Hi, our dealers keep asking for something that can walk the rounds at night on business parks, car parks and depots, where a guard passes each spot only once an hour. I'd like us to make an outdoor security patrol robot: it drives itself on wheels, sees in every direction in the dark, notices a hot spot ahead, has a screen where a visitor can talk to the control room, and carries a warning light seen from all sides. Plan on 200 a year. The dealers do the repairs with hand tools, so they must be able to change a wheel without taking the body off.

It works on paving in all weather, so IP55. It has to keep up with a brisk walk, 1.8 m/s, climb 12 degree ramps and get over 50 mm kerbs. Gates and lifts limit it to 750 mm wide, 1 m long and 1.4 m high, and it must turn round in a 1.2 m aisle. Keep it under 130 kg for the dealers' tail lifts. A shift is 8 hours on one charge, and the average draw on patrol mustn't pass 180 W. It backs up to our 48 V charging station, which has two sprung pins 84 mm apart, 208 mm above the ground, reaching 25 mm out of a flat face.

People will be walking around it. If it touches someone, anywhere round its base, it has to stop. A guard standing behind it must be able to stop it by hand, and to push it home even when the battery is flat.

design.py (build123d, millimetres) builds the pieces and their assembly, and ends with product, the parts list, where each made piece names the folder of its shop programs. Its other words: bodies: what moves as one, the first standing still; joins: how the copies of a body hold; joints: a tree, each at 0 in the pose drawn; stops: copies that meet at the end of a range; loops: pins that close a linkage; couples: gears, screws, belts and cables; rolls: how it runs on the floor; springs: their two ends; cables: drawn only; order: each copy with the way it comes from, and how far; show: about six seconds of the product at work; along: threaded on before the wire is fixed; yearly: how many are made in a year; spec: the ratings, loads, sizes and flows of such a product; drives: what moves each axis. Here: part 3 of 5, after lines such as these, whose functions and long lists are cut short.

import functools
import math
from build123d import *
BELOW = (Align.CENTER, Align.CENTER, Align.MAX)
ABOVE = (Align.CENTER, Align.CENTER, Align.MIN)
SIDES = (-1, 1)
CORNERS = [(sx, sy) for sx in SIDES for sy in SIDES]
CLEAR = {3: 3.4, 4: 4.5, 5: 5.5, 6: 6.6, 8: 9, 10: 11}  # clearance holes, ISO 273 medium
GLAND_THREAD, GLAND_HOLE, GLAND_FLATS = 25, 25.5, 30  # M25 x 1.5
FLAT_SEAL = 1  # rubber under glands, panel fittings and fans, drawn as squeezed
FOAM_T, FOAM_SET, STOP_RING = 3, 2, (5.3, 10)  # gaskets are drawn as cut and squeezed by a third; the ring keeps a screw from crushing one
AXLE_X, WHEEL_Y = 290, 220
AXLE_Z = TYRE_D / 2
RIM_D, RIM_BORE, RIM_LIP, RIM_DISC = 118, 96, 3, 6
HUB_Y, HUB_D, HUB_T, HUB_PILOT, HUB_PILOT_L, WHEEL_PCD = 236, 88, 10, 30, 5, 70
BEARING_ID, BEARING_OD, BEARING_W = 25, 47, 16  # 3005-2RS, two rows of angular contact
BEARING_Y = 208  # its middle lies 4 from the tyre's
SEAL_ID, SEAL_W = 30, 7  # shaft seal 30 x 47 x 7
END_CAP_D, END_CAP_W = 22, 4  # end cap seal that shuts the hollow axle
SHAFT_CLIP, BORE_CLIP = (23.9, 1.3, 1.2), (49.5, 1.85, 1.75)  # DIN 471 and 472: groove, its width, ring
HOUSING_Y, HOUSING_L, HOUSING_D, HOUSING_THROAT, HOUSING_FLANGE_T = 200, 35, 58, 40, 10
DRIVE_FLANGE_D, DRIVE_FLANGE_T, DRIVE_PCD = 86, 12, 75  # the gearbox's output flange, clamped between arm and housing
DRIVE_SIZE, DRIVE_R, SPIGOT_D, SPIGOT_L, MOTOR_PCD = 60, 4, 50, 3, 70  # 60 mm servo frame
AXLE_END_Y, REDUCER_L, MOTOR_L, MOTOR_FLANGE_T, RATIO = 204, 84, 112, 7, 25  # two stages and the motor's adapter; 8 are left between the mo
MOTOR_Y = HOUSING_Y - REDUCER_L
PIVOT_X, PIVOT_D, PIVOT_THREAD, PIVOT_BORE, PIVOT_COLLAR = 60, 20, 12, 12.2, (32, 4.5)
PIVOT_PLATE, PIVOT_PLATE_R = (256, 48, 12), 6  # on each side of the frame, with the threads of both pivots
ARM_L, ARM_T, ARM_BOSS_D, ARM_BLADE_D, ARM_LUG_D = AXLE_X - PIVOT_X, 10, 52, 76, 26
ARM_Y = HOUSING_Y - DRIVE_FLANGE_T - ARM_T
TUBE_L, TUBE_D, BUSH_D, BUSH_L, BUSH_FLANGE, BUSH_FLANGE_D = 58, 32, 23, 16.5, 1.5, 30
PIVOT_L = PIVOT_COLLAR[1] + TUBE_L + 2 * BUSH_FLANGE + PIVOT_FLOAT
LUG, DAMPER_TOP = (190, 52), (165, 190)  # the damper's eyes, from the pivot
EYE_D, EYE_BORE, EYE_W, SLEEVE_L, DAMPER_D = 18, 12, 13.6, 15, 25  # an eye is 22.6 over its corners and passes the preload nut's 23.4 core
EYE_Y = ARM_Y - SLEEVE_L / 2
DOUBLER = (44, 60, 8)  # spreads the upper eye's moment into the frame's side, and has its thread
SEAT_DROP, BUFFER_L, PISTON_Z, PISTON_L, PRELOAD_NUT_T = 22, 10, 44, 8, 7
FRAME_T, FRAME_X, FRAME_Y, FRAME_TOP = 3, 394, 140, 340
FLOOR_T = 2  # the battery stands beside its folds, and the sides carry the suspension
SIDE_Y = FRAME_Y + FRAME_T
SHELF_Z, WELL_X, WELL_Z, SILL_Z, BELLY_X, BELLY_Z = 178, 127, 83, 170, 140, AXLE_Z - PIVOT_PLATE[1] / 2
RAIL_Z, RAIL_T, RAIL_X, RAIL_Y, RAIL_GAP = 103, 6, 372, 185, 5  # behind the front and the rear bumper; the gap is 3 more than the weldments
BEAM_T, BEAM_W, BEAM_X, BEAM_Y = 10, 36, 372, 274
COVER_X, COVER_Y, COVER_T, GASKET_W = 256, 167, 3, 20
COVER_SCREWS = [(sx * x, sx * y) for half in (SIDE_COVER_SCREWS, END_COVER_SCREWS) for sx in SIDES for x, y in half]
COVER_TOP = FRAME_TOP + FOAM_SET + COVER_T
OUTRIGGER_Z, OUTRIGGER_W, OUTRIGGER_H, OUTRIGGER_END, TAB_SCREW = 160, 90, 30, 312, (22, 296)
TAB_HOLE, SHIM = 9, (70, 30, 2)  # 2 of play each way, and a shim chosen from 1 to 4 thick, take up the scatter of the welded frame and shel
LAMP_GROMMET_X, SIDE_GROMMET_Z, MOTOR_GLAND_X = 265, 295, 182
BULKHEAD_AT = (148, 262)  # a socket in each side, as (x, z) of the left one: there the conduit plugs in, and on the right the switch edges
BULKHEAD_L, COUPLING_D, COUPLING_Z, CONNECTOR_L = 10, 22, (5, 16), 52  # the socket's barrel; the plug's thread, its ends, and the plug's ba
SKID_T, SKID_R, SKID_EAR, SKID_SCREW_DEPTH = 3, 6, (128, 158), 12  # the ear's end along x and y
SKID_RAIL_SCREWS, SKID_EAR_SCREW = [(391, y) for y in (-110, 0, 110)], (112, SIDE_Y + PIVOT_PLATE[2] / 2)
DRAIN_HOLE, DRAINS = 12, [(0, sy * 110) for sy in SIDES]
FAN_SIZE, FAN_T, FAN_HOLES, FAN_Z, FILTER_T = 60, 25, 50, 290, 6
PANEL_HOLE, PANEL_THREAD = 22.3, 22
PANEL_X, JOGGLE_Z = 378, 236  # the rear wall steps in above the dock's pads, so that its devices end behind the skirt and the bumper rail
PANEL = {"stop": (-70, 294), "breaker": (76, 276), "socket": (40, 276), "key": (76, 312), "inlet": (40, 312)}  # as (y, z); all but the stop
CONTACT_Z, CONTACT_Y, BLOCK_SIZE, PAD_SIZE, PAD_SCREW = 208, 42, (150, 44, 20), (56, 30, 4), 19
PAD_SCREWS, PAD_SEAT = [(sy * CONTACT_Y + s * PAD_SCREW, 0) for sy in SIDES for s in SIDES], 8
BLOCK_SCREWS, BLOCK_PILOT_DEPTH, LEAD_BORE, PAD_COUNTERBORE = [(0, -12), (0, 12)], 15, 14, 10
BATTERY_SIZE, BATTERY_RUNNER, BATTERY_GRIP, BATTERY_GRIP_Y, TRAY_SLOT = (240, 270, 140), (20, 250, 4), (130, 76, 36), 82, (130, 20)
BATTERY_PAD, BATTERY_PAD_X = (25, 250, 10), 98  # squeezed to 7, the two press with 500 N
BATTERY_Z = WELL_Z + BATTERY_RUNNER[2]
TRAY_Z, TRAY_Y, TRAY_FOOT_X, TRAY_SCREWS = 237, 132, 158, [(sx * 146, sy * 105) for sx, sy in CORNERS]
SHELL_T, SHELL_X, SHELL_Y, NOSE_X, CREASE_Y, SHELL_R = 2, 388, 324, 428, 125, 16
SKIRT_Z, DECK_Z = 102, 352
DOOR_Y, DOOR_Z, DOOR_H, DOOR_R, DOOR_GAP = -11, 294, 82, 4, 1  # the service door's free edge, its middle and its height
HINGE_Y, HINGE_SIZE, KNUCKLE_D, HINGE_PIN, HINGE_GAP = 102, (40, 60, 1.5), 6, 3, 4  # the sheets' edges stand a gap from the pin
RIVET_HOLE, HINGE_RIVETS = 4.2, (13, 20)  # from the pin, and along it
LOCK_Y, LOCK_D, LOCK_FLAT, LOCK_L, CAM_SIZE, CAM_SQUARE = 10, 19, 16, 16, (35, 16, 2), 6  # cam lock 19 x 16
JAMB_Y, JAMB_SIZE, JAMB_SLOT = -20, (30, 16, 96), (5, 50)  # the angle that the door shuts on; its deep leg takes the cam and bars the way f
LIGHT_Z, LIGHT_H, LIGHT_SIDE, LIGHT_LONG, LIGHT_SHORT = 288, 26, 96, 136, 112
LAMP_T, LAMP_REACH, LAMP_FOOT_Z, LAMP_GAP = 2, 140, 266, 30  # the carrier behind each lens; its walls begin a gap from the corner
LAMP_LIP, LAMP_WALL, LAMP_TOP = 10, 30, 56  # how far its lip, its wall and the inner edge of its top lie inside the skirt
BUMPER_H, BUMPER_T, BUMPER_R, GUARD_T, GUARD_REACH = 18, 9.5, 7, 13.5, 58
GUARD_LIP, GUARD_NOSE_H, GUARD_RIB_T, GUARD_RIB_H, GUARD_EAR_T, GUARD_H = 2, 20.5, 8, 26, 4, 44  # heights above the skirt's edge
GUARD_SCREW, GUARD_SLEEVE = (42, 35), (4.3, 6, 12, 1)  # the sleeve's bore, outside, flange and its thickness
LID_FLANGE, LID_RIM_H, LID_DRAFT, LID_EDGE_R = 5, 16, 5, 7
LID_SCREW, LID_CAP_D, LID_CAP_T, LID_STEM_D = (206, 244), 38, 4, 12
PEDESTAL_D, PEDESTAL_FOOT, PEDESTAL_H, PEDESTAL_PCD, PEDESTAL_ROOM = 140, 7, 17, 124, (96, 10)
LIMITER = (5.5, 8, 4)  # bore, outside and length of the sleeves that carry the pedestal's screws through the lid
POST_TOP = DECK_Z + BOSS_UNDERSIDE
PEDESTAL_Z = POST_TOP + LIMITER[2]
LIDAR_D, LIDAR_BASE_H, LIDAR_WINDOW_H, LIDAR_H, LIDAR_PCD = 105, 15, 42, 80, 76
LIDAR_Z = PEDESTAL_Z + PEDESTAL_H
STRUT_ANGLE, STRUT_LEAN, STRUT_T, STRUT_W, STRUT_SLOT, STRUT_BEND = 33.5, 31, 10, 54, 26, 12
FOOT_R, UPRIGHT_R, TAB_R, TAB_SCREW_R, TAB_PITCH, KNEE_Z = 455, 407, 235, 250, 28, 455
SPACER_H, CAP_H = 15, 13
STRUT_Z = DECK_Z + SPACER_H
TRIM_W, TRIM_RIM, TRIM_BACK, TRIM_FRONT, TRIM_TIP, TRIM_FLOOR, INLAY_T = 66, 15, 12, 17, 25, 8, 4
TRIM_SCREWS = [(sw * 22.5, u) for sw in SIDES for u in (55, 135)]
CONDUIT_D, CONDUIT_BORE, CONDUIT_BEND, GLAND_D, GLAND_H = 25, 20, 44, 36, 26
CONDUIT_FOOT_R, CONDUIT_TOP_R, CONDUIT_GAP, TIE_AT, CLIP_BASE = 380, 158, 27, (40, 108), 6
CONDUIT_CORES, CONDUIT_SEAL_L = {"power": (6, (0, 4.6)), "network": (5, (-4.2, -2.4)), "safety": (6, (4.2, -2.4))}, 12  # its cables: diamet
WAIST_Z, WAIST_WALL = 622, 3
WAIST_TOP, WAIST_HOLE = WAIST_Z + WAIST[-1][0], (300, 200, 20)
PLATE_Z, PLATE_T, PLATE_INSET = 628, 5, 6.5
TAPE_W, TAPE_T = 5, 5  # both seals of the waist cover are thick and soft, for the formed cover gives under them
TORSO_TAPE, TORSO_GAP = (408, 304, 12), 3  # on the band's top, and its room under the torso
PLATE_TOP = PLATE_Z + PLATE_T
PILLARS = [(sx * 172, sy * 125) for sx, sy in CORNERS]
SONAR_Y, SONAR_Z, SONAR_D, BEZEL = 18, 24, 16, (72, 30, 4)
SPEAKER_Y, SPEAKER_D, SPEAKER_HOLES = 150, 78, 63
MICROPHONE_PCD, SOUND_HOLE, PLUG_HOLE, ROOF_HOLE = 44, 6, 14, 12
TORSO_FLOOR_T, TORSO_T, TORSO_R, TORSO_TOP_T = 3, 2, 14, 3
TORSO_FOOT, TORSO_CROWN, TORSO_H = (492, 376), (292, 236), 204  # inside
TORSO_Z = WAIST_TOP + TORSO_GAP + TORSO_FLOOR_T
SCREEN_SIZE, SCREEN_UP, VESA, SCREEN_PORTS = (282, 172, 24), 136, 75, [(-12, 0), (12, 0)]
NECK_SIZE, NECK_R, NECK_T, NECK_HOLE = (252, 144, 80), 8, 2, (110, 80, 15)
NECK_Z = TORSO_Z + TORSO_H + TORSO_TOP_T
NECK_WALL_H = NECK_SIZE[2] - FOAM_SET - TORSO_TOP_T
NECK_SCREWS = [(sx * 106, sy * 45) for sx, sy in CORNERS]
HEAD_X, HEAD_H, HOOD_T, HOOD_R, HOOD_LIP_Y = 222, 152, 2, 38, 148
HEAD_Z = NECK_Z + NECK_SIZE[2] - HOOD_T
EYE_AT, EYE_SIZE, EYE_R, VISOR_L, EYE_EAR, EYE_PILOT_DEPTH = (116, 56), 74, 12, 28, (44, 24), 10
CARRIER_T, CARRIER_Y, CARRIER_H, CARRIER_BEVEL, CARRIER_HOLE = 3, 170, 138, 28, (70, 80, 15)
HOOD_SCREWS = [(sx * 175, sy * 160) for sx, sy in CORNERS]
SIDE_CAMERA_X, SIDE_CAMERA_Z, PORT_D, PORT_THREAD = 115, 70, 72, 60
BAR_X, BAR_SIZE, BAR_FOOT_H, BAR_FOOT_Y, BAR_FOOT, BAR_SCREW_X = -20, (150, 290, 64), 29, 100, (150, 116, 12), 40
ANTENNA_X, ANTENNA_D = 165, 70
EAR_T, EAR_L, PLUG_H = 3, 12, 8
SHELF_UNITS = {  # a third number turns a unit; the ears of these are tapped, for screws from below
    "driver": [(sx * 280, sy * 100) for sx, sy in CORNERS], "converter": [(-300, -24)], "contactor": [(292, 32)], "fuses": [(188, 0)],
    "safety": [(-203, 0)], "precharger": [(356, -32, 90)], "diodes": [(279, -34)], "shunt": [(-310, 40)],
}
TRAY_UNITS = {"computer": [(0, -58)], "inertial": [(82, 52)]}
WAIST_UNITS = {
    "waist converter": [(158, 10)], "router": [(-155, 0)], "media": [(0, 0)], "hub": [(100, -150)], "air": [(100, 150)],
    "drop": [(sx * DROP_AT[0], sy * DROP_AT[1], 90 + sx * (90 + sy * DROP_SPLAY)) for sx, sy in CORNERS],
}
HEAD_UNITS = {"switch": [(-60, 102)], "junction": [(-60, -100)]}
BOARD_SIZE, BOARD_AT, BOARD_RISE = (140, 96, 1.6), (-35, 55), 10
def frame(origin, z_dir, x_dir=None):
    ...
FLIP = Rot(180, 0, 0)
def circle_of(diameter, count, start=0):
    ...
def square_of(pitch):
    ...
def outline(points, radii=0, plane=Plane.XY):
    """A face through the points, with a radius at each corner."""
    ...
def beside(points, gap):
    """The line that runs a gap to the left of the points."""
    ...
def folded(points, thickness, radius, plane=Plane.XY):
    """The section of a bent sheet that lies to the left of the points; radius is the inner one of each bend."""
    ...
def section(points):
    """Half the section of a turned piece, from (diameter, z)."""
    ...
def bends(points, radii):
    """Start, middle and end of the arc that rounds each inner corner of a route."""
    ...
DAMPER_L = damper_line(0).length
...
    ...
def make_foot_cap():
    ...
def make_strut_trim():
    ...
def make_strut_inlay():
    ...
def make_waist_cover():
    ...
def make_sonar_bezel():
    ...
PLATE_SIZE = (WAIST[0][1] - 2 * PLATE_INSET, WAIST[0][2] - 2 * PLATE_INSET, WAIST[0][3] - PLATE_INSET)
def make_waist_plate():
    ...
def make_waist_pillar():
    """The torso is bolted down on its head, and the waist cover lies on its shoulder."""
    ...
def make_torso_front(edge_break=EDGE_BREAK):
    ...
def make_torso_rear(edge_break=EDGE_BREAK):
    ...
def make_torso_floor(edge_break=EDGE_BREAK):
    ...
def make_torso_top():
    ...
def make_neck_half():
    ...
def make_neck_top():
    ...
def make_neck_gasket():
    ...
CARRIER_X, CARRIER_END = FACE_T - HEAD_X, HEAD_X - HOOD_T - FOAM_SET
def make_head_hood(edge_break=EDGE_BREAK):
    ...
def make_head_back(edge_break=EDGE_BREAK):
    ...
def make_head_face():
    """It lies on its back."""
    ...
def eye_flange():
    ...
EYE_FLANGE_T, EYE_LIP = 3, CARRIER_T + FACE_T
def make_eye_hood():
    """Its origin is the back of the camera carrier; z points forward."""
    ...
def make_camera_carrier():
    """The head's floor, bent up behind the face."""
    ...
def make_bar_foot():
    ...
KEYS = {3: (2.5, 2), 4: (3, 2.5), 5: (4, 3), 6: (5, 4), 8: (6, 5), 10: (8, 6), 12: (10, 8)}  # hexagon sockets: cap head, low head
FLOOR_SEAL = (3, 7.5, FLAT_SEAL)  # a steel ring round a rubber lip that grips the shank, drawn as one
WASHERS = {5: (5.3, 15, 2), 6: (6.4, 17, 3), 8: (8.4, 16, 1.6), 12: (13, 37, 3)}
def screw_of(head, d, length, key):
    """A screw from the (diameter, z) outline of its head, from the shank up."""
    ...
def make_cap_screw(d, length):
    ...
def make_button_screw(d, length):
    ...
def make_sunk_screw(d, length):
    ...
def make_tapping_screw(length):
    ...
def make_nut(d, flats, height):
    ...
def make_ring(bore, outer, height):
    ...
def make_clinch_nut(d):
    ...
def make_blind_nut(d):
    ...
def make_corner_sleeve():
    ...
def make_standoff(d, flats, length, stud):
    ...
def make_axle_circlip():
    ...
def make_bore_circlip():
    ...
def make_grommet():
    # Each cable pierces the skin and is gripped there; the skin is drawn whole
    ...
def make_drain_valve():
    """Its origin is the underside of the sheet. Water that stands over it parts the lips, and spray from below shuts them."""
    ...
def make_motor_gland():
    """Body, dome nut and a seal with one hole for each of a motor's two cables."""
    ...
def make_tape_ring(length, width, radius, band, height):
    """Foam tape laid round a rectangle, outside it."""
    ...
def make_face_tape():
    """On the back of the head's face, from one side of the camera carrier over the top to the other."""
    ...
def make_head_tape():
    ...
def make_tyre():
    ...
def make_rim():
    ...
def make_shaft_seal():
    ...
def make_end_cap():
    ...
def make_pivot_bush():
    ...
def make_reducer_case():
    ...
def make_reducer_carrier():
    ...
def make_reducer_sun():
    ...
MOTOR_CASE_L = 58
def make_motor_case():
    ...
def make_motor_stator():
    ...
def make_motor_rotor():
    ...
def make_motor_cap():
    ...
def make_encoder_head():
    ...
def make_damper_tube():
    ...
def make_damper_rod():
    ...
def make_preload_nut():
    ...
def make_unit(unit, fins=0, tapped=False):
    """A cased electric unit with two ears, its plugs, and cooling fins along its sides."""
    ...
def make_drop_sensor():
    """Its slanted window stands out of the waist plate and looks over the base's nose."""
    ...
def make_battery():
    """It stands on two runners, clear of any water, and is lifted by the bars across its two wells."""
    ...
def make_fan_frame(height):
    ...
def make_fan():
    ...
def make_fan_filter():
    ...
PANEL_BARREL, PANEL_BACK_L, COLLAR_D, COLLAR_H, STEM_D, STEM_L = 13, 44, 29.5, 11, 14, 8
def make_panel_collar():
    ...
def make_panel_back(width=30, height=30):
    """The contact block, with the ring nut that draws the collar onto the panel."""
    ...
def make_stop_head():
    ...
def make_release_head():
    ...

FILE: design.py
def make_breaker_knob():
    with BuildPart() as knob:
        Cylinder(STEM_D / 2, STEM_L, align=BELOW)
        Cylinder(13, 5, align=ABOVE)
        Box(32, 8, 16, align=ABOVE)
        fillet(knob.edges().group_by(Axis.Z)[-1], 2)
    return knob.part


def make_key_barrel():
    with BuildPart() as barrel:
        Cylinder(STEM_D / 2, STEM_L, align=BELOW)
        Cylinder(10, 4, align=ABOVE)
        chamfer(barrel.edges().group_by(Axis.Z)[-1], 1)
        with Locations((0, 0, 4)):
            Box(2, 8, 10, align=BELOW, mode=Mode.SUBTRACT)  # keyway
    return barrel.part


def make_socket_cap():
    with BuildPart() as cap:
        Cylinder(STEM_D / 2, STEM_L, align=BELOW)
        Cylinder(13, 12, align=ABOVE)
        chamfer(cap.edges().group_by(Axis.Z)[-1], 2)
    return cap.part


CAM_Z = -LOCK_L - 0.2


def lock_outline(play=0):
    """The cam lock's barrel, with its two flats."""
    with BuildSketch() as barrel:
        Circle((LOCK_D + play) / 2)
        Rectangle(2 * LOCK_D, LOCK_FLAT + play, mode=Mode.INTERSECT)
    return barrel.sketch


def make_lock_barrel():
    with BuildPart() as barrel:
        extrude(lock_outline(), -LOCK_L)
        Cylinder(23 / 2, 2.5, align=ABOVE)
        chamfer(barrel.edges().group_by(Axis.Z)[-1], 1)
        Hole(13.1 / 2)
    return barrel.part


def make_lock_plug():
    with BuildPart() as plug:
        with Locations((0, 0, 2.5)):
            Cylinder(13 / 2, 2.5 - CAM_Z, align=BELOW)
            Box(2.3, 7.8, 12, align=BELOW, mode=Mode.SUBTRACT)  # keyway
        with Locations((0, 0, CAM_Z)):
            Box(CAM_SQUARE, CAM_SQUARE, CAM_SIZE[2], align=BELOW)
        with Locations((0, 0, CAM_Z - CAM_SIZE[2])):
            Hole(4 / 2, 7.5)
    return plug.part

def make_lock_cam():
    """It sits on the plug's square, and is drawn locked."""
    length, width, thickness = CAM_SIZE
    with BuildPart() as cam:
        with BuildSketch() as blade:
            Circle(width / 2)
            Rectangle(length, width, align=(Align.MIN, Align.CENTER))
            fillet(blade.vertices().group_by(Axis.X)[-1], 3)
            Rectangle(CAM_SQUARE + 0.05, CAM_SQUARE + 0.05, mode=Mode.SUBTRACT)
        extrude(amount=thickness)
    return cam.part


def make_washer_screw():
    return screw_of([(4, 0), (11, 0), (11, 0.8), (7, 0.8), (6, 3)], 4, 6, KEYS[4][1])


def hinge_leaf(side, knuckles):
    """Its origin is on the pin; the leaves lie behind the sheets, and the knuckles look out between them."""
    width, length, thickness = HINGE_SIZE
    back = -KNUCKLE_D / 2
    with BuildPart() as leaf:
        with Locations((side * (width / 2 + KNUCKLE_D / 2 + 0.2) / 2, 0, back)):
            Box(width / 2 - KNUCKLE_D / 2 - 0.2, length, thickness, align=ABOVE)
        with GridLocations(0, 2 * length / 5, 1, knuckles):
            Cylinder(KNUCKLE_D / 2, length / 5 - 0.15, rotation=(90, 0, 0))
            with Locations((side * width / 4, 0, back)):
                Box(width / 2, length / 5 - 0.15, thickness, align=ABOVE)
        with Locations(*hinge_holes(side)):
            Hole(RIVET_HOLE / 2)
    return leaf.part


def make_fixed_leaf():
    with BuildPart() as leaf:
        add(hinge_leaf(1, 3))
        Cylinder(HINGE_PIN / 2, HINGE_SIZE[1], rotation=(90, 0, 0))
    return leaf.part


def make_moving_leaf():
    with BuildPart() as leaf:
        add(hinge_leaf(-1, 2))
        Cylinder(HINGE_PIN / 2 + 0.03, HINGE_SIZE[1], rotation=(90, 0, 0), mode=Mode.SUBTRACT)
    return leaf.part


def make_blind_rivet():
    # It is drawn as set, in one with its mandrel
    grip = SHELL_T + HINGE_SIZE[2]
    with BuildPart() as rivet:
        revolve(section([(0, 0.5), (2.5, 0.5), (2.5, 1.7), (5.4, 1.4), (8.4, 0.6), (8.4, 0), (4, 0), (4, -grip), (5.8, -grip - 1.6), (4.3, -grip - 4), (3.7, -grip - 5.6), (0, -grip - 5.6)]))
    return rivet.part


def make_bulkhead_socket():
    # Its contacts and their key aren't drawn
    with BuildPart() as body:
        revolve(section([(0, -BULKHEAD_L), (GLAND_THREAD, -BULKHEAD_L), (GLAND_THREAD, FLAT_SEAL), (COUPLING_D, FLAT_SEAL), (COUPLING_D, COUPLING_Z[1]), (0, COUPLING_Z[1])]))
        with BuildSketch(Plane.XY.offset(FLAT_SEAL)):
            RegularPolygon(GLAND_FLATS / 2, 6, major_radius=False)
        extrude(amount=3)
    return body.part


def make_cable_plug():
    """Its origin is that of its socket. The ring that screws it on is drawn in one with its body."""
    mouth, floor = COUPLING_Z
    with BuildPart() as body:
        revolve(section([(0, floor), (COUPLING_D, floor), (COUPLING_D, mouth), (28, mouth), (28, floor + 6), (24, floor + 8), (24, CONNECTOR_L - 4), (20, CONNECTOR_L), (0, CONNECTOR_L)]))
    return body.part


STRIP_T, STRIP_H, STRIP_BEND = 3, 12, 6


def make_led_strip():
    """It is stuck round the outside of its carrier and shines on the lens."""
    with BuildPart() as strip:
        extrude(folded(beside(round_corner(LAMP_REACH - 2), LAMP_WALL - STRIP_T), STRIP_T, STRIP_BEND), STRIP_H / 2, both=True)
    return strip.part


def bumper_along(line, radii=0):
    """A rubber switch edge of D section, to the left of the line."""
    shape = outline([(0, 0), (BUMPER_H, 0), (BUMPER_H, -BUMPER_T), (0, -BUMPER_T)], [0, 0, BUMPER_R, BUMPER_R], Plane(origin=line[0], x_dir=(0, 0, 1), z_dir=Vector(line[1]) - Vector(line[0])))
    with BuildPart() as strip:
        with BuildLine() as path:
            at = line[0]
            for corner, radius, arc in zip(line[1:], radii or (), bends(line, radii or ())):
                Line(at, arc[0])
                if radius:
                    ThreePointArc(*arc)
                at = arc[2]
            Line(at, line[-1])
        sweep(shape, path.wire(), transition=Transition.RIGHT)
    return strip.part


def make_side_bumper():
    return bumper_along([(SHELL_X - GUARD_REACH, 0), (GUARD_REACH - SHELL_X, 0)])


def make_end_bumper():
    """It runs on under both corner caps and meets the side edges."""
    half = [(SHELL_X - GUARD_REACH - NOSE_X, SHELL_Y), (SHELL_X - NOSE_X, SHELL_Y), (0, CREASE_Y)]
    return bumper_along(half + [(x, -y) for x, y in reversed(half)], [SHELL_R, 0, 0, SHELL_R])


LIDAR_MOTOR = (10.2, 30, 21)  # its rotor: bore, diameter, length


def make_lidar_base():
    with BuildPart() as base:
        Cylinder(LIDAR_D / 2, LIDAR_BASE_H, align=ABOVE)
        chamfer(base.edges().filter_by(GeomType.CIRCLE), 1)
        Cylinder(10.1 / 2, LIDAR_BASE_H + 20, align=ABOVE)
        with Locations(*circle_of(LIDAR_PCD, 3)):
            Hole(4 / 2, 9)
    return base.part


def make_lidar_head():
    with BuildPart() as rotor:
        Cylinder(44, LIDAR_WINDOW_H - 0.4, align=ABOVE)
        Hole(LIDAR_MOTOR[1] / 2, LIDAR_MOTOR[2])
        with Locations((-44, 0, LIDAR_WINDOW_H / 2)), GridLocations(0, 30, 1, 2):
            Box(24, 24, 30, mode=Mode.SUBTRACT)  # sender and receiver
    return rotor.part


def make_lidar_cap():
    with BuildPart() as cap:
        Cylinder(LIDAR_D / 2, LIDAR_H - LIDAR_BASE_H - LIDAR_WINDOW_H, align=ABOVE)
        fillet(cap.edges().group_by(Axis.Z)[-1], 5)
    return cap.part


GLAND_SEAT = 6


def make_conduit():
    route = conduit_route()
    origin = route[0]
    start, end = (a + (b - a).normalized() * GLAND_SEAT for a, b in (route[:2], route[:-3:-1]))
    with BuildPart() as conduit:
        with BuildLine() as path:
            at = start
            for arc in bends(route, [CONDUIT_BEND] * len(route)):
                Line(at - origin, arc[0] - origin)
                ThreePointArc(*(p - origin for p in arc))
                at = arc[2]
            Line(at - origin, end - origin)
        with BuildSketch(Plane(origin=start - origin, z_dir=route[1] - origin)):
            Circle(CONDUIT_D / 2)
            Circle(CONDUIT_BORE / 2, mode=Mode.SUBTRACT)
        sweep(path=path.wire())
    return conduit.part


def make_conduit_gland():
    with BuildPart() as gland:
        revolve(section([(CONDUIT_BORE, -12), (GLAND_THREAD, -12), (GLAND_THREAD, FLAT_SEAL), (GLAND_D - 3, FLAT_SEAL), (GLAND_D - 3, 8), (GLAND_D, 10), (GLAND_D, GLAND_H - 4), (GLAND_D - 5, GLAND_H), (CONDUIT_D, GLAND_H), (CONDUIT_D, GLAND_SEAT), (CONDUIT_BORE, GLAND_SEAT)]))
    return gland.part


def make_conduit_seal():
    """It shuts the lower fitting's mouth round the three cables."""
    with BuildPart() as seal:
        Cylinder(CONDUIT_BORE / 2, CONDUIT_SEAL_L, align=BELOW)
        for d, at in CONDUIT_CORES.values():
            with Locations(at):
                Hole(d / 2)
    return seal.part


def make_conduit_clip():
    with BuildPart() as clip:
        with BuildSketch(Plane.XZ):
            Circle(CONDUIT_D / 2 + 3.5)
            Rectangle(22, CONDUIT_GAP - STRUT_T / 2, align=(Align.CENTER, Align.MIN))
            Circle(CONDUIT_D / 2, mode=Mode.SUBTRACT)
            Rectangle(CONDUIT_D - 5, CONDUIT_D, align=(Align.CENTER, Align.MAX), mode=Mode.SUBTRACT)
        extrude(amount=7, both=True)
        Hole(CLEAR[4] / 2)
        Hole(9 / 2, CONDUIT_GAP - STRUT_T / 2 - CLIP_BASE)
    return clip.part


SONAR_L = 18


def make_sonar():
    with BuildPart() as sonar:
        revolve(section([(0, -SONAR_L), (SONAR_D - 0.1, -SONAR_L), (SONAR_D - 0.1, 0), (SONAR_D + 4, 0), (SONAR_D + 2, 1.5), (SONAR_D - 3, 1.5), (SONAR_D - 3, 1), (0, 1)]))
    return sonar.part


SPEAKER_H = 37


def make_speaker():
    with BuildPart() as speaker:
        with BuildSketch():
            RectangleRounded(SPEAKER_D, SPEAKER_D, 6)
            with Locations(*square_of(SPEAKER_HOLES)):
                Circle(4 / 2, mode=Mode.SUBTRACT)
        extrude(amount=EAR_T)
        revolve(section([(0, 0), (SPEAKER_D - 4, 0), (SPEAKER_D - 4, 6), (40, 22), (50, 22), (50, SPEAKER_H), (0, SPEAKER_H)]))
        Cone(SPEAKER_D / 2 - 4, 10, 16, align=ABOVE, mode=Mode.SUBTRACT)
    return speaker.part


def make_microphone():
    with BuildPart() as array:
        Cylinder(30, 10, align=BELOW)
        with Locations(*circle_of(MICROPHONE_PCD, 3, 30)):
            Hole(SOUND_HOLE / 2, 3)
    return array.part


def make_screen_case():
    width, height, depth = SCREEN_SIZE
    with BuildPart() as case:
        with BuildSketch():
            RectangleRounded(width, height, 8)
        extrude(amount=depth)
        chamfer(case.edges().group_by(Axis.Z)[-1], 1.5)
        with BuildSketch(Plane.XY.offset(depth)):
            RectangleRounded(width - 16, height - 16, 2)
        extrude(amount=-5, mode=Mode.SUBTRACT)
        with Locations(*SCREEN_PORTS):
            Cylinder(6, PLUG_H, align=BELOW)
        with Locations(*square_of(VESA)):
            Hole(4 / 2, 9)
    return case.part


def make_screen_seal():
    width, height, _ = SCREEN_SIZE
    with BuildPart() as seal:
        with BuildSketch():
            RectangleRounded(width - 16, height - 16, 2)
            Rectangle(width - 32, height - 30, mode=Mode.SUBTRACT)
        extrude(amount=1)
    return seal.part


def make_screen_glass():
    width, height, _ = SCREEN_SIZE
    with BuildPart() as glass:
        with BuildSketch():
            RectangleRounded(width - 19, height - 19, 2)
        extrude(amount=3)
        with Locations((0, 0, 3)):
            Box(width - 32, height - 30, 0.3, align=BELOW, mode=Mode.SUBTRACT)  # the display's field
    return glass.part


CAMERA_BACK, CAMERA_FRONT, LAMP_PITCH = 45, 14, 42


def make_eye_camera(lamps):
    """Its origin is that of the eye hood."""
    with BuildPart() as camera:
        extrude(Plane.XY.offset(-EYE_FLANGE_T) * eye_flange(), -2)
        with BuildSketch(Plane.XY.offset(-CAMERA_BACK)):
            RectangleRounded(EYE_SIZE - 7, EYE_SIZE - 7, EYE_R - 3)
        extrude(amount=CAMERA_BACK + CAMERA_FRONT)
        with Locations((0, 0, CAMERA_FRONT)):
            Cylinder(15, 2, align=ABOVE)
            Hole(12, 2)
            if lamps:
                with Locations(*square_of(LAMP_PITCH)):
                    Hole(8, 2)
    return camera.part


def make_lens(d):
    with BuildPart() as lens:
        Cylinder(d / 2, 3, align=ABOVE)
        fillet(lens.edges().group_by(Axis.Z)[-1], 1)
    return lens.part


PORT_T, PORT_L, PORT_LENSES, PORT_SENSOR = 4, 40, [(-17, 0), (17, 0)], (0, -22)


def make_port_camera():
    with BuildPart() as camera:
        revolve(section([(0, -PORT_L), (PORT_THREAD - 4, -PORT_L), (PORT_THREAD - 4, -12), (PORT_THREAD, -12), (PORT_THREAD, 0), (PORT_D, 0), (PORT_D, PORT_T - 1.5), (PORT_D - 3, PORT_T), (0, PORT_T)]))
        with Locations(*[(x, y, PORT_T) for x, y in PORT_LENSES]):
            Hole(12, 3)
        with Locations((*PORT_SENSOR, PORT_T)):
            Hole(4 / 2, 2)  # daylight sensor
    return camera.part


BAR_BASE_T, BAR_BOSS_H, BAR_BAND = 6, 11, 16
BAR_RAIL, BAR_PAD_D, BAR_PAD_Y = (104, 186, 8), 64, 60


def bar_body(wall):
    length, width, height = BAR_SIZE
    with BuildPart() as body:
        with BuildSketch(Plane.XY.offset(BAR_BASE_T)):
            RectangleRounded(length - 2 * wall, width - 2 * wall, 32 - wall)
        extrude(amount=height - BAR_BASE_T - wall, taper=8)
        fillet(body.edges().group_by(Axis.Z)[-1], 12 - wall)
    return body.part


def make_bar_base():
    with BuildPart() as base:
        add(bar_body(0))
        Box(2 * BAR_SIZE[0], BAR_BAND, 4 * BAR_SIZE[2], mode=Mode.INTERSECT)
        with BuildSketch():
            RectangleRounded(BAR_SIZE[0] - 2, BAR_SIZE[1] - 2, 31)
        extrude(amount=BAR_BASE_T)
        with BuildSketch():
            RectangleRounded(*BAR_RAIL[:2], 4)
        extrude(amount=-BAR_RAIL[2])
        Cylinder(10, BAR_FOOT_H, align=BELOW)  # cable sleeve
        with GridLocations(2 * BAR_SCREW_X, 2 * BAR_FOOT_Y, 2, 2):
            Cylinder(5, BAR_BOSS_H, align=ABOVE)
            Hole(5 / 2)
    return base.part


def make_bar_pad():
    with BuildPart() as pad:
        Cylinder(BAR_PAD_D / 2, BAR_FOOT_H - BAR_RAIL[2], align=ABOVE)
        fillet(pad.edges().filter_by(GeomType.CIRCLE), 3)
    return pad.part


def make_bar_dome():
    with BuildPart() as dome:
        add(bar_body(0))
        add(bar_body(2), mode=Mode.SUBTRACT)
        split(bisect_by=Plane(origin=(0, BAR_BAND / 2, 0), z_dir=(0, 1, 0)))
    return dome.part


def make_bar_lamp():
    with BuildPart() as lamp:
        with Locations((0, 68, BAR_BASE_T)):
            Box(64, 112, 44, align=ABOVE)
        reflectors = [frame((sx * 32, y, 32), (sx, 0, 0), (0, 1, 0)) for sx in SIDES for y in (46, 94)] + [frame((sx * 16, 124, 32), (0, 1, 0), (0, 0, 1)) for sx in SIDES]
        with BuildSketch(*[Plane(place) for place in reflectors]):
            SlotOverall(32, 26)
        extrude(amount=6)
        with Locations(*lifted(reflectors, 6)), GridLocations(8, 0, 3, 1):
            Hole(6 / 2, 2)  # three LEDs in each reflector
    return lamp.part


def make_antenna():
    with BuildPart() as antenna:
        Cylinder(ANTENNA_D / 2, 15, align=ABOVE)
        fillet(antenna.edges().group_by(Axis.Z)[-1], 9)
    return antenna.part


# ---------------------------------------------------------------- where the copies stand

def level(points, z, turn=Location()):
    return [Pos(x, y, z) * turn for x, y in points]


def each(places, *within):
    return [place * inner for place in places for inner in within]


def lifted(places, z):
    return each(places, Pos(0, 0, z))


def axles(y):
    """On each wheel's axis, y from the centre plane, with z pointing out and x away from the pivot."""
    return [frame((sx * AXLE_X, sy * y, AXLE_Z), (0, sy, 0), (sx, 0, 0)) for sx, sy in CORNERS]


def pivots(y, offset=(0, 0)):
    return [frame((sx * (PIVOT_X + offset[0]), sy * y, AXLE_Z + offset[1]), (0, sy, 0), (sx, 0, 0)) for sx, sy in CORNERS]


def copies(piece, places):
    return [place * piece for place in places]


HALF_TURN = [Location(), Rot(0, 0, 180)]
PIVOT_Y = SIDE_Y + PIVOT_PLATE[2]
TUBE_Y = PIVOT_Y + PIVOT_COLLAR[1] + BUSH_FLANGE
ARMS = [frame((sx * PIVOT_X, sy * (ARM_Y + ARM_T / 2), AXLE_Z), (0, -sx, 0), (sx, 0, 0)) for sx, sy in CORNERS]
DAMPERS = [frame(low.position, high.position - low.position, (DAMPER_TOP[1] - LUG[1], 0, sx * (LUG[0] - DAMPER_TOP[0])))
           for low, high, (sx, _) in zip(pivots(EYE_Y, LUG), pivots(EYE_Y, DAMPER_TOP), CORNERS)]
MOTOR_GLANDS = [frame((sx * MOTOR_GLAND_X, sy * SIDE_Y, SIDE_GROMMET_Z), (0, sy, 0), (sx, 0, 0)) for sx, sy in CORNERS]
SKID_SCREWS = each(HALF_TURN, *level(SKID_RAIL_SCREWS, RAIL_Z - SKID_T, FLIP), *level([(SKID_EAR_SCREW[0], sy * SKID_EAR_SCREW[1]) for sy in SIDES], BELLY_Z - SKID_T, FLIP))
GROMMETS = [*each(HALF_TURN, *[frame((sx * LAMP_GROMMET_X, -FRAME_Y, SIDE_GROMMET_Z), (0, -1, 0)) for sx in SIDES]), *[frame((FRAME_X, sy * CONTACT_Y, CONTACT_Z), (1, 0, 0)) for sy in SIDES]]
BULKHEADS = [*each(HALF_TURN, frame((BULKHEAD_AT[0], -SIDE_Y, BULKHEAD_AT[1]), (0, -1, 0), (1, 0, 0))), Pos(0, 0, COVER_TOP)]
CONDUIT_SOCKET, EDGE_SOCKET, LIDAR_SOCKET = BULKHEADS
FANS = each(HALF_TURN, frame((0, -SIDE_Y - FLAT_SEAL, FAN_Z), (0, -1, 0), (1, 0, 0)))
FANS_TURNED = [FANS[0], FANS[1] * Pos(0, 0, FAN_T) * FLIP]  # a fan blows toward its struts: the left one in, the right one out
STOP, BREAKER, SOCKET, KEY, INLET = (frame((PANEL_X + FRAME_T, y, z), (1, 0, 0), (0, 1, 0)) for y, z in PANEL.values())
RELEASE = Pos(0, 0, TORSO_Z) * TORSO_RELEASE
DOOR = frame((NOSE_X, HINGE_Y, DOOR_Z), (1, 0, 0), (0, 1, 0))
HINGE = DOOR * Pos(0, 0, KNUCKLE_D / 2 - HINGE_SIZE[2] - SHELL_T)
LOCK = DOOR * Pos(LOCK_Y - HINGE_Y, 0) * HALF_TURN[1]
STOPS = [STOP, Pos(0, 0, TORSO_Z) * TORSO_STOP]
STOP_BACKS = [STOPS[0] * Pos(0, 0, -FRAME_T), STOPS[1] * Pos(0, 0, -TORSO_T)]
BLOCK_SEAT = frame((FRAME_X + FRAME_T, 0, CONTACT_Z), (1, 0, 0), (0, 1, 0))
CONTACTS = BLOCK_SEAT * Pos(0, 0, FOAM_SET)
GASKET_STOPS = level(COVER_SCREWS, FRAME_TOP) + level(NECK_SCREWS, NECK_Z + NECK_SIZE[2] - FOAM_SET) + each([BLOCK_SEAT], *level(BLOCK_SCREWS, 0))
UNIT_PLACES = standing(SHELF_UNITS, SHELF_Z) | standing(TRAY_UNITS, TRAY_Z) | standing(WAIST_UNITS, PLATE_TOP) | standing(HEAD_UNITS, HEAD_Z + HOOD_T + CARRIER_T)
FLOOR_SCREWS = level(ears_on(SHELF_UNITS), SHELF_Z - FLOOR_T, FLIP)
TRAY_UNIT_SCREWS, HEAD_UNIT_SCREWS = level(ears_on(TRAY_UNITS), TRAY_Z + EAR_T), level(ears_on(HEAD_UNITS), HEAD_Z + HOOD_T + CARRIER_T + EAR_T)
WAIST_UNIT_SCREWS = level(ears_on(WAIST_UNITS) + SPEAKER_SCREWS, PLATE_TOP + EAR_T)
BOARD_Z = TRAY_Z + BOARD_RISE
SHELL_CORNERS = [shell_corner(*c) for c in CORNERS]
GUARD_SCREWS = each(lifted(SHELL_CORNERS, SKIRT_Z), *[on_corner(side, *GUARD_SCREW) for side in SIDES])
TAB_SCREWS = [(sx * TAB_SCREW[0], sy * TAB_SCREW[1]) for sx, sy in CORNERS]
SKIRT_RAIL_Z = OUTRIGGER_Z + SHIM[2]
LID_CAPS = each([Pos(0, 0, DECK_Z)], *LID_SCREWS)
STRUTS = [radial(*c) * Pos(FOOT_R, 0, STRUT_Z) for c in CORNERS]
SLOPES = each(STRUTS, SLOPE)
GLANDS = [Pos(0, 0, DECK_Z) * CONDUIT_FOOT, Pos(*CONDUIT_TOP, PLATE_Z) * FLIP]
SONAR_PLACES = lifted(each([Pos(0, 0, WAIST_Z)], *SONARS), BEZEL[2])
CONDUIT_CLIPS = [SLOPES[2] * Pos(0, u, -CONDUIT_GAP) for u in TIE_AT]
MONITOR = Pos(0, 0, TORSO_Z) * SCREEN
FACE = frame((CARRIER_X, 0, HEAD_Z), (-1, 0, 0), (0, -1, 0))
THERMAL_EYE, NIGHT_EYE = (FACE * Pos(side * EYE_AT[0], EYE_AT[1], -CARRIER_T) for side in (1, -1))
BACK = frame((HEAD_X, 0, HEAD_Z), (1, 0, 0), (0, 1, 0))
PORTS = [*(Pos(0, 0, HEAD_Z) * on_hood(sy) for sy in SIDES), BACK * Pos(0, SIDE_CAMERA_Z)]
BAR = Pos(BAR_X, 0, HEAD_Z + HEAD_H + BAR_FOOT_H)
BAR_SCREWS = [(BAR_X + sx * BAR_SCREW_X, sy * BAR_FOOT_Y) for sx, sy in CORNERS]

if __name__ == "__main__":
    assembly = Compound(children=[
        Pos(0, 0, SHELF_Z) * make_frame_floor(),  # Frame floor-1
        *copies(make_frame_side(), each(HALF_TURN, Pos(0, -FRAME_Y, FRAME_TOP))),  # Frame side
        HALF_TURN[1] * Pos(FRAME_X, 0, FRAME_TOP) * make_front_wall(),  # Front wall-1
        Pos(FRAME_X, 0, FRAME_TOP) * make_rear_wall(),  # Rear wall-1
        *copies(make_cross_beam(), each(HALF_TURN, Pos(BEAM_X, 0, FRAME_TOP))),  # Cross beam
        *copies(make_outrigger(), each(HALF_TURN, Pos(0, -SIDE_Y, OUTRIGGER_Z))),  # Outrigger
        *copies(make_bumper_rail(), lifted(HALF_TURN, RAIL_Z)),  # Bumper rail
        *copies(make_damper_doubler(), pivots(FRAME_Y - DOUBLER[2], DAMPER_TOP)),  # Damper doubler
        *copies(make_pivot_plate(), each(HALF_TURN, frame((0, -SIDE_Y, AXLE_Z), (0, -1, 0), (1, 0, 0)))),  # Pivot plate
        *copies(make_clinch_nut(5), level(COVER_SCREWS, FRAME_TOP - FRAME_T, FLIP)),  # Frame nut
        *copies(make_blind_nut(5), level(TRAY_SCREWS, SHELF_Z - FLOOR_T, FLIP)),  # Tray nut
        *copies(make_drain_valve(), level(DRAINS, WELL_Z - FLOOR_T)),  # Drain valve
        *copies(make_grommet(), GROMMETS),  # Grommet
        *copies(make_motor_gland(), MOTOR_GLANDS),  # Motor gland
        *copies(make_ring(GLAND_THREAD, GLAND_FLATS, FLAT_SEAL), MOTOR_GLANDS),  # Motor gland ring
        *copies(make_bulkhead_socket(), BULKHEADS),  # Bulkhead socket
        *copies(make_ring(GLAND_THREAD, GLAND_FLATS, FLAT_SEAL), BULKHEADS),  # Bulkhead ring
        *copies(make_cable_plug(), BULKHEADS),  # Cable plug
        *copies(make_pivot_sleeve(), pivots(PIVOT_Y)),  # Pivot sleeve
        *copies(make_ring(*WASHERS[12]), pivots(PIVOT_Y + PIVOT_L)),  # Pivot washer
        *copies(make_cap_screw(PIVOT_THREAD, 80), pivots(PIVOT_Y + PIVOT_L + WASHERS[12][2])),  # Pivot bolt
        *copies(make_swing_arm(), ARMS),  # Swing arm
        *copies(make_pivot_tube(), pivots(TUBE_Y)),  # Pivot tube
        *copies(make_pivot_bush(), each(pivots(TUBE_Y), FLIP, Pos(0, 0, TUBE_L))),  # Pivot bush
        *copies(make_bearing_housing(), axles(HOUSING_Y)),  # Bearing housing
        *copies(make_ring(32.6, BEARING_OD, BEARING_W), axles(BEARING_Y)),  # Bearing outer ring
        *copies(make_ring(BEARING_ID, 32, BEARING_W), axles(BEARING_Y)),  # Bearing inner ring
        *copies(make_bore_circlip(), axles(HOUSING_Y + BORE_CLIP_Z)),  # Bore circlip
        *copies(make_shaft_seal(), axles(HOUSING_Y + HOUSING_L - SEAL_W - 0.8)),  # Shaft seal
        *copies(make_axle(), axles(AXLE_END_Y)),  # Axle
        *copies(make_end_cap(), axles(AXLE_END_Y + AXLE_L - END_CAP_W)),  # Axle cap
        *copies(make_axle_circlip(), axles(BEARING_Y - SHAFT_CLIP[2])),  # Axle circlip
        *copies(make_reducer_case(), axles(HOUSING_Y)),  # Reducer case
        *copies(make_reducer_carrier(), axles(HOUSING_Y)),  # Reducer carrier
        *copies(make_reducer_sun(), axles(HOUSING_Y)),  # Reducer sun
        *copies(make_cap_screw(5, 30), each(axles(ARM_Y), *level(circle_of(DRIVE_PCD, 4), 0, FLIP))),  # Reducer screw
        *copies(make_motor_case(), axles(MOTOR_Y)),  # Motor case
        *copies(make_motor_stator(), axles(MOTOR_Y)),  # Motor stator
        *copies(make_motor_rotor(), axles(MOTOR_Y)),  # Motor rotor
        *copies(make_ring(10, 44, 3), axles(MOTOR_Y - MOTOR_CASE_L - 3.1)),  # Brake disc
        *copies(make_ring(12, 52, 24), axles(MOTOR_Y - MOTOR_CASE_L - 27.2)),  # Brake magnet
        *copies(make_ring(10, 36, 1), axles(MOTOR_Y - MOTOR_L + 15)),  # Encoder disc
        *copies(make_encoder_head(), axles(MOTOR_Y - MOTOR_L + 3)),  # Encoder head
        *copies(make_motor_cap(), axles(MOTOR_Y)),  # Motor cap
        *copies(make_cap_screw(5, 16), each(axles(MOTOR_Y), *level(circle_of(MOTOR_PCD, 4, 45), -MOTOR_FLANGE_T, FLIP))),  # Motor screw
        *copies(make_rim(), axles(WHEEL_Y)),  # Rim
        *copies(make_tyre(), axles(WHEEL_Y)),  # Tyre
        *copies(make_button_screw(8, 16), each(axles(HUB_Y + HUB_T), *level(circle_of(WHEEL_PCD, 4, 45), RIM_DISC))),  # Wheel bolt
        *copies(make_damper_tube(), DAMPERS),  # Damper tube
        *copies(make_damper_rod(), DAMPERS),  # Damper rod
        *copies(make_ring(8, 20, BUFFER_L), lifted(DAMPERS, DAMPER_L - SEAT_DROP - BUFFER_L)),  # Bump stop
        *copies(make_coil_spring(), lifted(DAMPERS, SPRING_Z)),  # Coil spring
        *copies(make_preload_nut(), lifted(DAMPERS, SPRING_Z)),  # Preload nut
        *copies(make_eye_sleeve(), pivots(ARM_Y - SLEEVE_L, LUG)),  # Eye sleeve
        *copies(make_eye_post(), pivots(SIDE_Y, DAMPER_TOP)),  # Eye post
        *copies(make_ring(*WASHERS[8]), each(pivots(ARM_Y - SLEEVE_L, LUG), FLIP) + pivots(ARM_Y, DAMPER_TOP)),  # Eye washer
        *copies(make_cap_screw(8, 25), each(pivots(ARM_Y - SLEEVE_L - WASHERS[8][2], LUG), FLIP)),  # Lower eye screw
        *copies(make_cap_screw(8, 50), pivots(ARM_Y + WASHERS[8][2], DAMPER_TOP)),  # Upper eye screw
        *copies(make_skid_plate(), HALF_TURN),  # Skid plate
        *copies(make_ring(*WASHERS[6]), SKID_SCREWS),  # Skid washer
        *copies(make_button_screw(6, 12), lifted(SKID_SCREWS, WASHERS[6][2])),  # Skid screw

        Pos(0, 0, BATTERY_Z) * make_battery(),  # Battery-1
        *copies(make_battery_pad(), each(HALF_TURN, Pos(BATTERY_PAD_X, 0, BATTERY_Z + BATTERY_SIZE[2]))),  # Battery pad
        Pos(0, 0, TRAY_Z) * make_electronics_tray(),  # Electronics tray-1
        *copies(make_button_screw(5, 12), level(TRAY_SCREWS, SHELF_Z + FRAME_T)),  # Tray screw
        *copies(make_unit("driver", 9, tapped=True), UNIT_PLACES["driver"]),  # Servo driver
        UNIT_PLACES["converter"][0] * make_unit("converter", 7, tapped=True),  # Base converter-1
        UNIT_PLACES["contactor"][0] * make_unit("contactor", tapped=True),  # Contactor-1
        UNIT_PLACES["fuses"][0] * make_unit("fuses", tapped=True),  # Fuse block-1
        UNIT_PLACES["safety"][0] * make_unit("safety", tapped=True),  # Safety controller-1
        UNIT_PLACES["precharger"][0] * make_unit("precharger", tapped=True),  # Precharger-1
        UNIT_PLACES["diodes"][0] * make_unit("diodes", 5, tapped=True),  # Charge diodes-1
        UNIT_PLACES["shunt"][0] * make_unit("shunt", 7, tapped=True),  # Shunt regulator-1
        *copies(make_ring(*FLOOR_SEAL), FLOOR_SCREWS),  # Floor seal
        *copies(make_cap_screw(3, 8), lifted(FLOOR_SCREWS, FLAT_SEAL)),  # Floor screw
        UNIT_PLACES["computer"][0] * make_unit("computer", 15),  # Navigation computer-1
        UNIT_PLACES["inertial"][0] * make_unit("inertial"),  # Inertial unit-1
        *copies(make_cap_screw(3, 6), TRAY_UNIT_SCREWS + HEAD_UNIT_SCREWS),  # Unit screw
        *copies(make_standoff(3, 5.5, BOARD_RISE, 6), level(BOARD_POSTS, TRAY_Z)),  # Board post
        Pos(*BOARD_AT, BOARD_Z) * make_distribution_board(),  # Distribution board-1
        *copies(make_button_screw(3, 6), level(BOARD_POSTS, BOARD_Z + BOARD_SIZE[2])),  # Board screw
        *copies(make_fan_frame(FLAT_SEAL), lifted(FANS, -FLAT_SEAL)),  # Fan gasket
        *copies(make_fan(), FANS_TURNED),  # Fan
        *copies(make_fan_filter(), lifted(FANS, FAN_T)),  # Fan filter
        *copies(make_cap_screw(3, 35), each(FANS, *level(square_of(FAN_HOLES), FAN_T + FILTER_T))),  # Fan screw
        *copies(make_ring(PANEL_THREAD, COLLAR_D, FLAT_SEAL), [*STOPS, BREAKER, SOCKET, KEY, INLET, RELEASE]),  # Panel seal
        *copies(make_panel_collar(), STOPS),  # Stop collar
        *copies(make_stop_head(), lifted(STOPS, COLLAR_H)),  # Stop head
        *copies(make_panel_back(38, 20), STOP_BACKS),  # Stop contacts
        RELEASE * make_panel_collar(),  # Release collar-1
        RELEASE * Pos(0, 0, COLLAR_H) * make_release_head(),  # Release head-1
        RELEASE * Pos(0, 0, -TORSO_T) * make_panel_back(),  # Release contacts-1
        BREAKER * make_panel_collar(),  # Breaker collar-1
        BREAKER * Pos(0, 0, COLLAR_H) * make_breaker_knob(),  # Breaker knob-1
        BREAKER * Pos(0, 0, -FRAME_T) * make_panel_back(),  # Breaker body-1
        SOCKET * make_panel_collar(),  # Charge socket-1
        SOCKET * Pos(0, 0, COLLAR_H) * make_socket_cap(),  # Charge socket cap-1
        SOCKET * Pos(0, 0, -FRAME_T) * make_panel_back(),  # Charge socket back-1
        KEY * make_panel_collar(),  # Key collar-1
        KEY * Pos(0, 0, COLLAR_H) * make_key_barrel(),  # Key barrel-1
        KEY * Pos(0, 0, -FRAME_T) * make_panel_back(),  # Key contacts-1
        INLET * make_panel_collar(),  # Rescue inlet-1
        INLET * Pos(0, 0, COLLAR_H) * make_socket_cap(),  # Rescue inlet cap-1
        INLET * Pos(0, 0, -FRAME_T) * make_panel_back(),  # Rescue inlet back-1
        BLOCK_SEAT * make_block_gasket(),  # Block gasket-1
        CONTACTS * make_contact_block(),  # Contact block-1
        *copies(make_contact_pad(), [CONTACTS * Pos(sy * CONTACT_Y, 0, BLOCK_SIZE[2]) for sy in SIDES]),  # Contact pad
        *copies(make_cap_screw(4, 12), each([CONTACTS], *level(PAD_SCREWS, BLOCK_SIZE[2] - PAD_SEAT, FLIP))),  # Pad screw
        *copies(make_tapping_screw(16), each([BLOCK_SEAT], *level(BLOCK_SCREWS, -FRAME_T, FLIP))),  # Block screw
        Pos(0, 0, FRAME_TOP) * make_cover_gasket(),  # Cover gasket-1
        Pos(0, 0, COVER_TOP - COVER_T) * make_frame_cover(),  # Frame cover-1
        *copies(make_ring(*STOP_RING, FOAM_SET), GASKET_STOPS),  # Gasket stop
        *copies(make_button_screw(5, 10), level(COVER_SCREWS, COVER_TOP)),  # Cover screw
        *copies(make_clinch_nut(5), level(circle_of(PEDESTAL_PCD, 4), COVER_TOP - COVER_T, FLIP)),  # Cover nut
        *copies(make_standoff(5, 8, POST_TOP - COVER_TOP, 8), level(circle_of(PEDESTAL_PCD, 4), COVER_TOP)),  # Lidar post
        Pos(0, 0, DECK_Z) * make_deck(),  # Deck-1
        *copies(make_skirt_side(), lifted(HALF_TURN, DECK_Z)),  # Skirt side
        HALF_TURN[1] * Pos(NOSE_X, 0, DECK_Z) * make_skirt_front(),  # Skirt front-1
        Pos(NOSE_X, 0, DECK_Z) * make_skirt_rear(),  # Skirt rear-1
        Pos(NOSE_X - SHELL_T, JAMB_Y, DOOR_Z) * make_door_jamb(),  # Door jamb-1
        DOOR * make_service_door(),  # Service door-1
        HINGE * make_fixed_leaf(),  # Hinge fixed leaf-1
        HINGE * make_moving_leaf(),  # Hinge moving leaf-1
        *copies(make_blind_rivet(), each([DOOR], *level(hinge_holes(-1) + hinge_holes(1), 0))),  # Hinge rivet
        LOCK * make_lock_barrel(),  # Lock barrel-1
        LOCK * make_lock_plug(),  # Lock plug-1
        LOCK * Pos(0, 0, CAM_Z) * FLIP * make_lock_cam(),  # Lock cam-1
        LOCK * Pos(0, 0, CAM_Z - CAM_SIZE[2]) * FLIP * make_washer_screw(),  # Cam screw-1
        LOCK * Pos(0, 0, -SHELL_T) * FLIP * make_nut(LOCK_D, 22, 3),  # Lock nut-1
        *copies(make_skirt_rail(), each(HALF_TURN, Pos(0, SHELL_T - SHELL_Y, SKIRT_RAIL_Z))),  # Skirt rail
        *copies(make_rail_shim(), each(HALF_TURN, Pos(0, -TAB_SCREW[1], OUTRIGGER_Z))),  # Rail shim
        *copies(make_clinch_nut(5), level(TAB_SCREWS, SKIRT_RAIL_Z + FRAME_T)),  # Tab nut
        *copies(make_ring(*WASHERS[5]), level(TAB_SCREWS, OUTRIGGER_Z - FRAME_T, FLIP)),  # Tab washer
        *copies(make_button_screw(5, 16), level(TAB_SCREWS, OUTRIGGER_Z - FRAME_T - WASHERS[5][2], FLIP)),  # Tab screw
        *copies(make_light_lens(), lifted(SHELL_CORNERS, LIGHT_Z)),  # Light lens
        *copies(make_lens_tape(), lifted(SHELL_CORNERS, LIGHT_Z)),  # Lens tape
        *copies(make_lamp_carrier(), lifted(SHELL_CORNERS, FRAME_TOP)),  # Lamp carrier
        *copies(make_button_screw(4, 10), level(LAMP_SCREWS, FRAME_TOP - LAMP_T, FLIP)),  # Lamp screw
        *copies(make_led_strip(), lifted(SHELL_CORNERS, LIGHT_Z)),  # LED strip
        *copies(make_side_bumper(), each(HALF_TURN, Pos(0, -SHELL_Y, SKIRT_Z))),  # Side bumper
        *copies(make_end_bumper(), each(HALF_TURN, Pos(NOSE_X, 0, SKIRT_Z))),  # End bumper
        *copies(make_bumper_corner(), lifted(SHELL_CORNERS, SKIRT_Z)),  # Bumper corner
        *copies(make_clinch_nut(4), each(GUARD_SCREWS, Pos(0, 0, -SHELL_T) * FLIP)),  # Corner nut
        *copies(make_corner_sleeve(), GUARD_SCREWS),  # Corner sleeve
        *copies(make_button_screw(4, 10), lifted(GUARD_SCREWS, GUARD_EAR_T + GUARD_SLEEVE[3])),  # Corner screw
        Pos(0, 0, DECK_Z) * make_deck_lid(),  # Deck lid-1
        *copies(make_ring(*LIMITER), level(circle_of(PEDESTAL_PCD, 4), POST_TOP)),  # Lid limiter
        *copies(make_lid_cap(), LID_CAPS),  # Lid cap
        *copies(make_clinch_nut(5), each(LID_CAPS, Pos(0, 0, -SHELL_T) * FLIP)),  # Lid nut
        *copies(make_sunk_screw(5, 25), lifted(LID_CAPS, LID_RIM_H + LID_CAP_T)),  # Lid screw
        Pos(0, 0, PEDESTAL_Z) * make_lidar_pedestal(),  # Lidar pedestal-1
        *copies(make_sunk_screw(5, 20), level(circle_of(PEDESTAL_PCD, 4), PEDESTAL_Z + PEDESTAL_FOOT)),  # Pedestal screw
        Pos(0, 0, LIDAR_Z) * make_lidar_base(),  # Lidar base-1
        Pos(0, 0, LIDAR_Z + LIDAR_BASE_H + 0.1) * make_ring(*LIDAR_MOTOR),  # Lidar rotor-1
        Pos(0, 0, LIDAR_Z + LIDAR_BASE_H + 0.1) * make_lidar_head(),  # Lidar head-1
        Pos(0, 0, LIDAR_Z + LIDAR_BASE_H) * make_ring(LIDAR_D - 8, LIDAR_D - 2, LIDAR_WINDOW_H),  # Lidar window-1
        Pos(0, 0, LIDAR_Z + LIDAR_BASE_H + LIDAR_WINDOW_H) * make_lidar_cap(),  # Lidar cap-1
        *copies(make_cap_screw(4, 14), level(circle_of(LIDAR_PCD, 3), PEDESTAL_Z + PEDESTAL_ROOM[1], FLIP)),  # Lidar screw
        *copies(make_foot_spacer(), lifted(STRUTS, -SPACER_H)),  # Foot spacer
        *copies(make_strut(), STRUTS),  # Strut
        *copies(make_foot_cap(), lifted(STRUTS, STRUT_T)),  # Foot cap
        *copies(make_sunk_screw(10, 50), lifted(STRUTS, STRUT_T + CAP_H)),  # Foot screw
        *copies(make_strut_trim(), SLOPES),  # Strut trim
        *copies(make_strut_inlay(), lifted(SLOPES, TRIM_FLOOR)),  # Strut inlay
        *copies(make_tapping_screw(19), each(SLOPES, *level(TRIM_SCREWS, -STRUT_T / 2, FLIP))),  # Trim screw
        *copies(make_conduit_gland(), GLANDS),  # Conduit gland
        *copies(make_ring(GLAND_THREAD, GLAND_D - 3, FLAT_SEAL), GLANDS),  # Conduit gland ring
        *copies(make_nut(GLAND_THREAD, GLAND_FLATS, 6), [GLANDS[0] * Pos(0, 0, -SHELL_T - 0.05) * FLIP, GLANDS[1] * Pos(0, 0, -PLATE_T) * FLIP, *each(MOTOR_GLANDS + BULKHEADS, Pos(0, 0, -FRAME_T) * FLIP)]),  # Gland nut
        Pos(GLANDS[0].position) * make_conduit(),  # Conduit-1
        GLANDS[0] * make_conduit_seal(),  # Conduit seal-1
        *copies(make_conduit_clip(), CONDUIT_CLIPS),  # Conduit clip
        *copies(make_button_screw(4, 12), each(CONDUIT_CLIPS, Pos(0, 0, CONDUIT_GAP - STRUT_T / 2 - CLIP_BASE) * FLIP)),  # Clip screw
        Pos(0, 0, PLATE_Z) * make_waist_plate(),  # Waist plate-1
        Pos(0, 0, PLATE_Z) * make_tape_ring(*PLATE_SIZE, TAPE_T, TAPE_W),  # Waist seal-1
        *copies(make_cap_screw(6, 16), level(STRUT_SCREWS, PLATE_TOP)),  # Strut screw
        UNIT_PLACES["waist converter"][0] * make_unit("waist converter", 7),  # Waist converter-1
        UNIT_PLACES["router"][0] * make_unit("router", 8),  # Router-1
        UNIT_PLACES["media"][0] * make_unit("media", 7),  # Media computer-1
        UNIT_PLACES["air"][0] * make_unit("air"),  # Air sensor-1
        UNIT_PLACES["hub"][0] * make_unit("hub"),  # Sensor hub-1
        *copies(make_drop_sensor(), UNIT_PLACES["drop"]),  # Drop sensor
        *copies(make_speaker(), [Pos(0, sy * SPEAKER_Y, PLATE_TOP) for sy in SIDES]),  # Speaker
        *copies(make_cap_screw(3, 8), WAIST_UNIT_SCREWS),  # Waist unit screw
        *copies(make_waist_pillar(), level(PILLARS, PLATE_TOP)),  # Waist pillar
        Pos(0, 0, WAIST_Z) * make_waist_cover(),  # Waist cover-1
        Pos(0, 0, WAIST_TOP) * make_tape_ring(*TORSO_TAPE, TAPE_W, TAPE_T),  # Torso seal-1
        Pos(0, 0, WAIST_Z) * SONAR_SEAT * make_sonar_bezel(),  # Sonar bezel-1
        *copies(make_sonar(), SONAR_PLACES),  # Ultrasonic sensor
        Pos(0, 0, TORSO_Z - TORSO_FLOOR_T) * make_torso_floor(),  # Torso floor-1
        *copies(make_clinch_nut(6), level(PILLARS, TORSO_Z)),  # Torso nut
        *copies(make_ring(*WASHERS[6]), level(PILLARS, PLATE_Z, FLIP)),  # Torso washer
        *copies(make_cap_screw(6, 120), level(PILLARS, PLATE_Z - WASHERS[6][2], FLIP)),  # Torso bolt
        Pos(0, 0, TORSO_Z) * make_torso_front(),  # Torso front-1
        Pos(0, 0, TORSO_Z) * make_torso_rear(),  # Torso rear-1
        Pos(0, 0, TORSO_Z + TORSO_H) * make_torso_top(),  # Torso top-1
        *copies(make_neck_half(), lifted(HALF_TURN, NECK_Z)),  # Neck half
        Pos(0, 0, NECK_Z + NECK_WALL_H) * make_neck_top(),  # Neck top-1
        *copies(make_clinch_nut(5), level(NECK_SCREWS, NECK_Z + NECK_WALL_H, FLIP)),  # Neck nut
        MONITOR * make_screen_case(),  # Screen case-1
        MONITOR * Pos(0, 0, SCREEN_SIZE[2] - 5) * make_screen_seal(),  # Screen seal-1
        MONITOR * Pos(0, 0, SCREEN_SIZE[2] - 4) * make_screen_glass(),  # Screen glass-1
        *copies(make_button_screw(4, 8), each([MONITOR], *level(square_of(VESA), -TORSO_T, FLIP))),  # Screen screw
        Pos(0, 0, TORSO_Z) * MICROPHONE * Pos(0, 0, -TORSO_T) * make_microphone(),  # Microphone-1
        Pos(0, 0, NECK_Z + NECK_SIZE[2] - FOAM_SET) * make_neck_gasket(),  # Neck gasket-1
        Pos(0, 0, HEAD_Z) * make_camera_carrier(),  # Camera carrier-1
        *copies(make_button_screw(5, 10), level(NECK_SCREWS, HEAD_Z + HOOD_T + CARRIER_T)),  # Neck screw
        *copies(make_clinch_nut(4), level(HOOD_SCREWS, HEAD_Z + HOOD_T + CARRIER_T)),  # Hood nut
        FACE * make_head_face(),  # Head face-1
        FACE * make_face_tape(),  # Face seal-1
        Pos(CARRIER_END, 0, HEAD_Z + HOOD_T) * make_head_tape(),  # Head seal-1
        *copies(make_eye_hood(), [THERMAL_EYE, NIGHT_EYE]),  # Eye hood
        THERMAL_EYE * make_eye_camera(lamps=False),  # Thermal camera-1
        THERMAL_EYE * Pos(0, 0, CAMERA_FRONT - 2) * make_lens(24),  # Thermal window-1
        NIGHT_EYE * make_eye_camera(lamps=True),  # Front camera-1
        NIGHT_EYE * Pos(0, 0, CAMERA_FRONT - 2) * make_lens(24),  # Front lens-1
        *copies(make_lens(16), each([NIGHT_EYE], *level(square_of(LAMP_PITCH), CAMERA_FRONT - 2))),  # Illuminator
        *copies(make_tapping_screw(16), each([FACE], *level(EYE_SCREWS, -CARRIER_T - 5, FLIP))),  # Camera screw
        UNIT_PLACES["switch"][0] * make_unit("switch"),  # Camera switch-1
        UNIT_PLACES["junction"][0] * make_unit("junction"),  # Head junction-1
        Pos(0, 0, HEAD_Z) * make_head_hood(),  # Head hood-1
        BACK * make_head_back(),  # Head back-1
        *copies(make_button_screw(4, 8), level(HOOD_SCREWS, HEAD_Z, FLIP)),  # Hood screw
        *copies(make_tapping_screw(13), level(FACE_SCREWS, HEAD_Z, FLIP)),  # Face screw
        *copies(make_port_camera(), PORTS),  # Port camera
        *copies(make_lens(24), each(PORTS, *level(PORT_LENSES, PORT_T - 3))),  # Port lens
        *copies(make_ring(PORT_THREAD, PORT_D, 6), each(PORTS, Pos(0, 0, -HOOD_T) * FLIP)),  # Port ring nut
        *copies(make_bar_foot(), [BAR * Pos(0, sy * BAR_FOOT_Y, -BAR_FOOT_H) for sy in SIDES]),  # Bar foot
        BAR * make_bar_base(),  # Light bar base-1
        *copies(make_bar_pad(), [BAR * Pos(0, sy * BAR_PAD_Y, -BAR_FOOT_H) for sy in SIDES]),  # Light bar pad
        BAR * HALF_TURN[1] * make_bar_dome(),  # Red dome-1
        BAR * make_bar_dome(),  # Blue dome-1
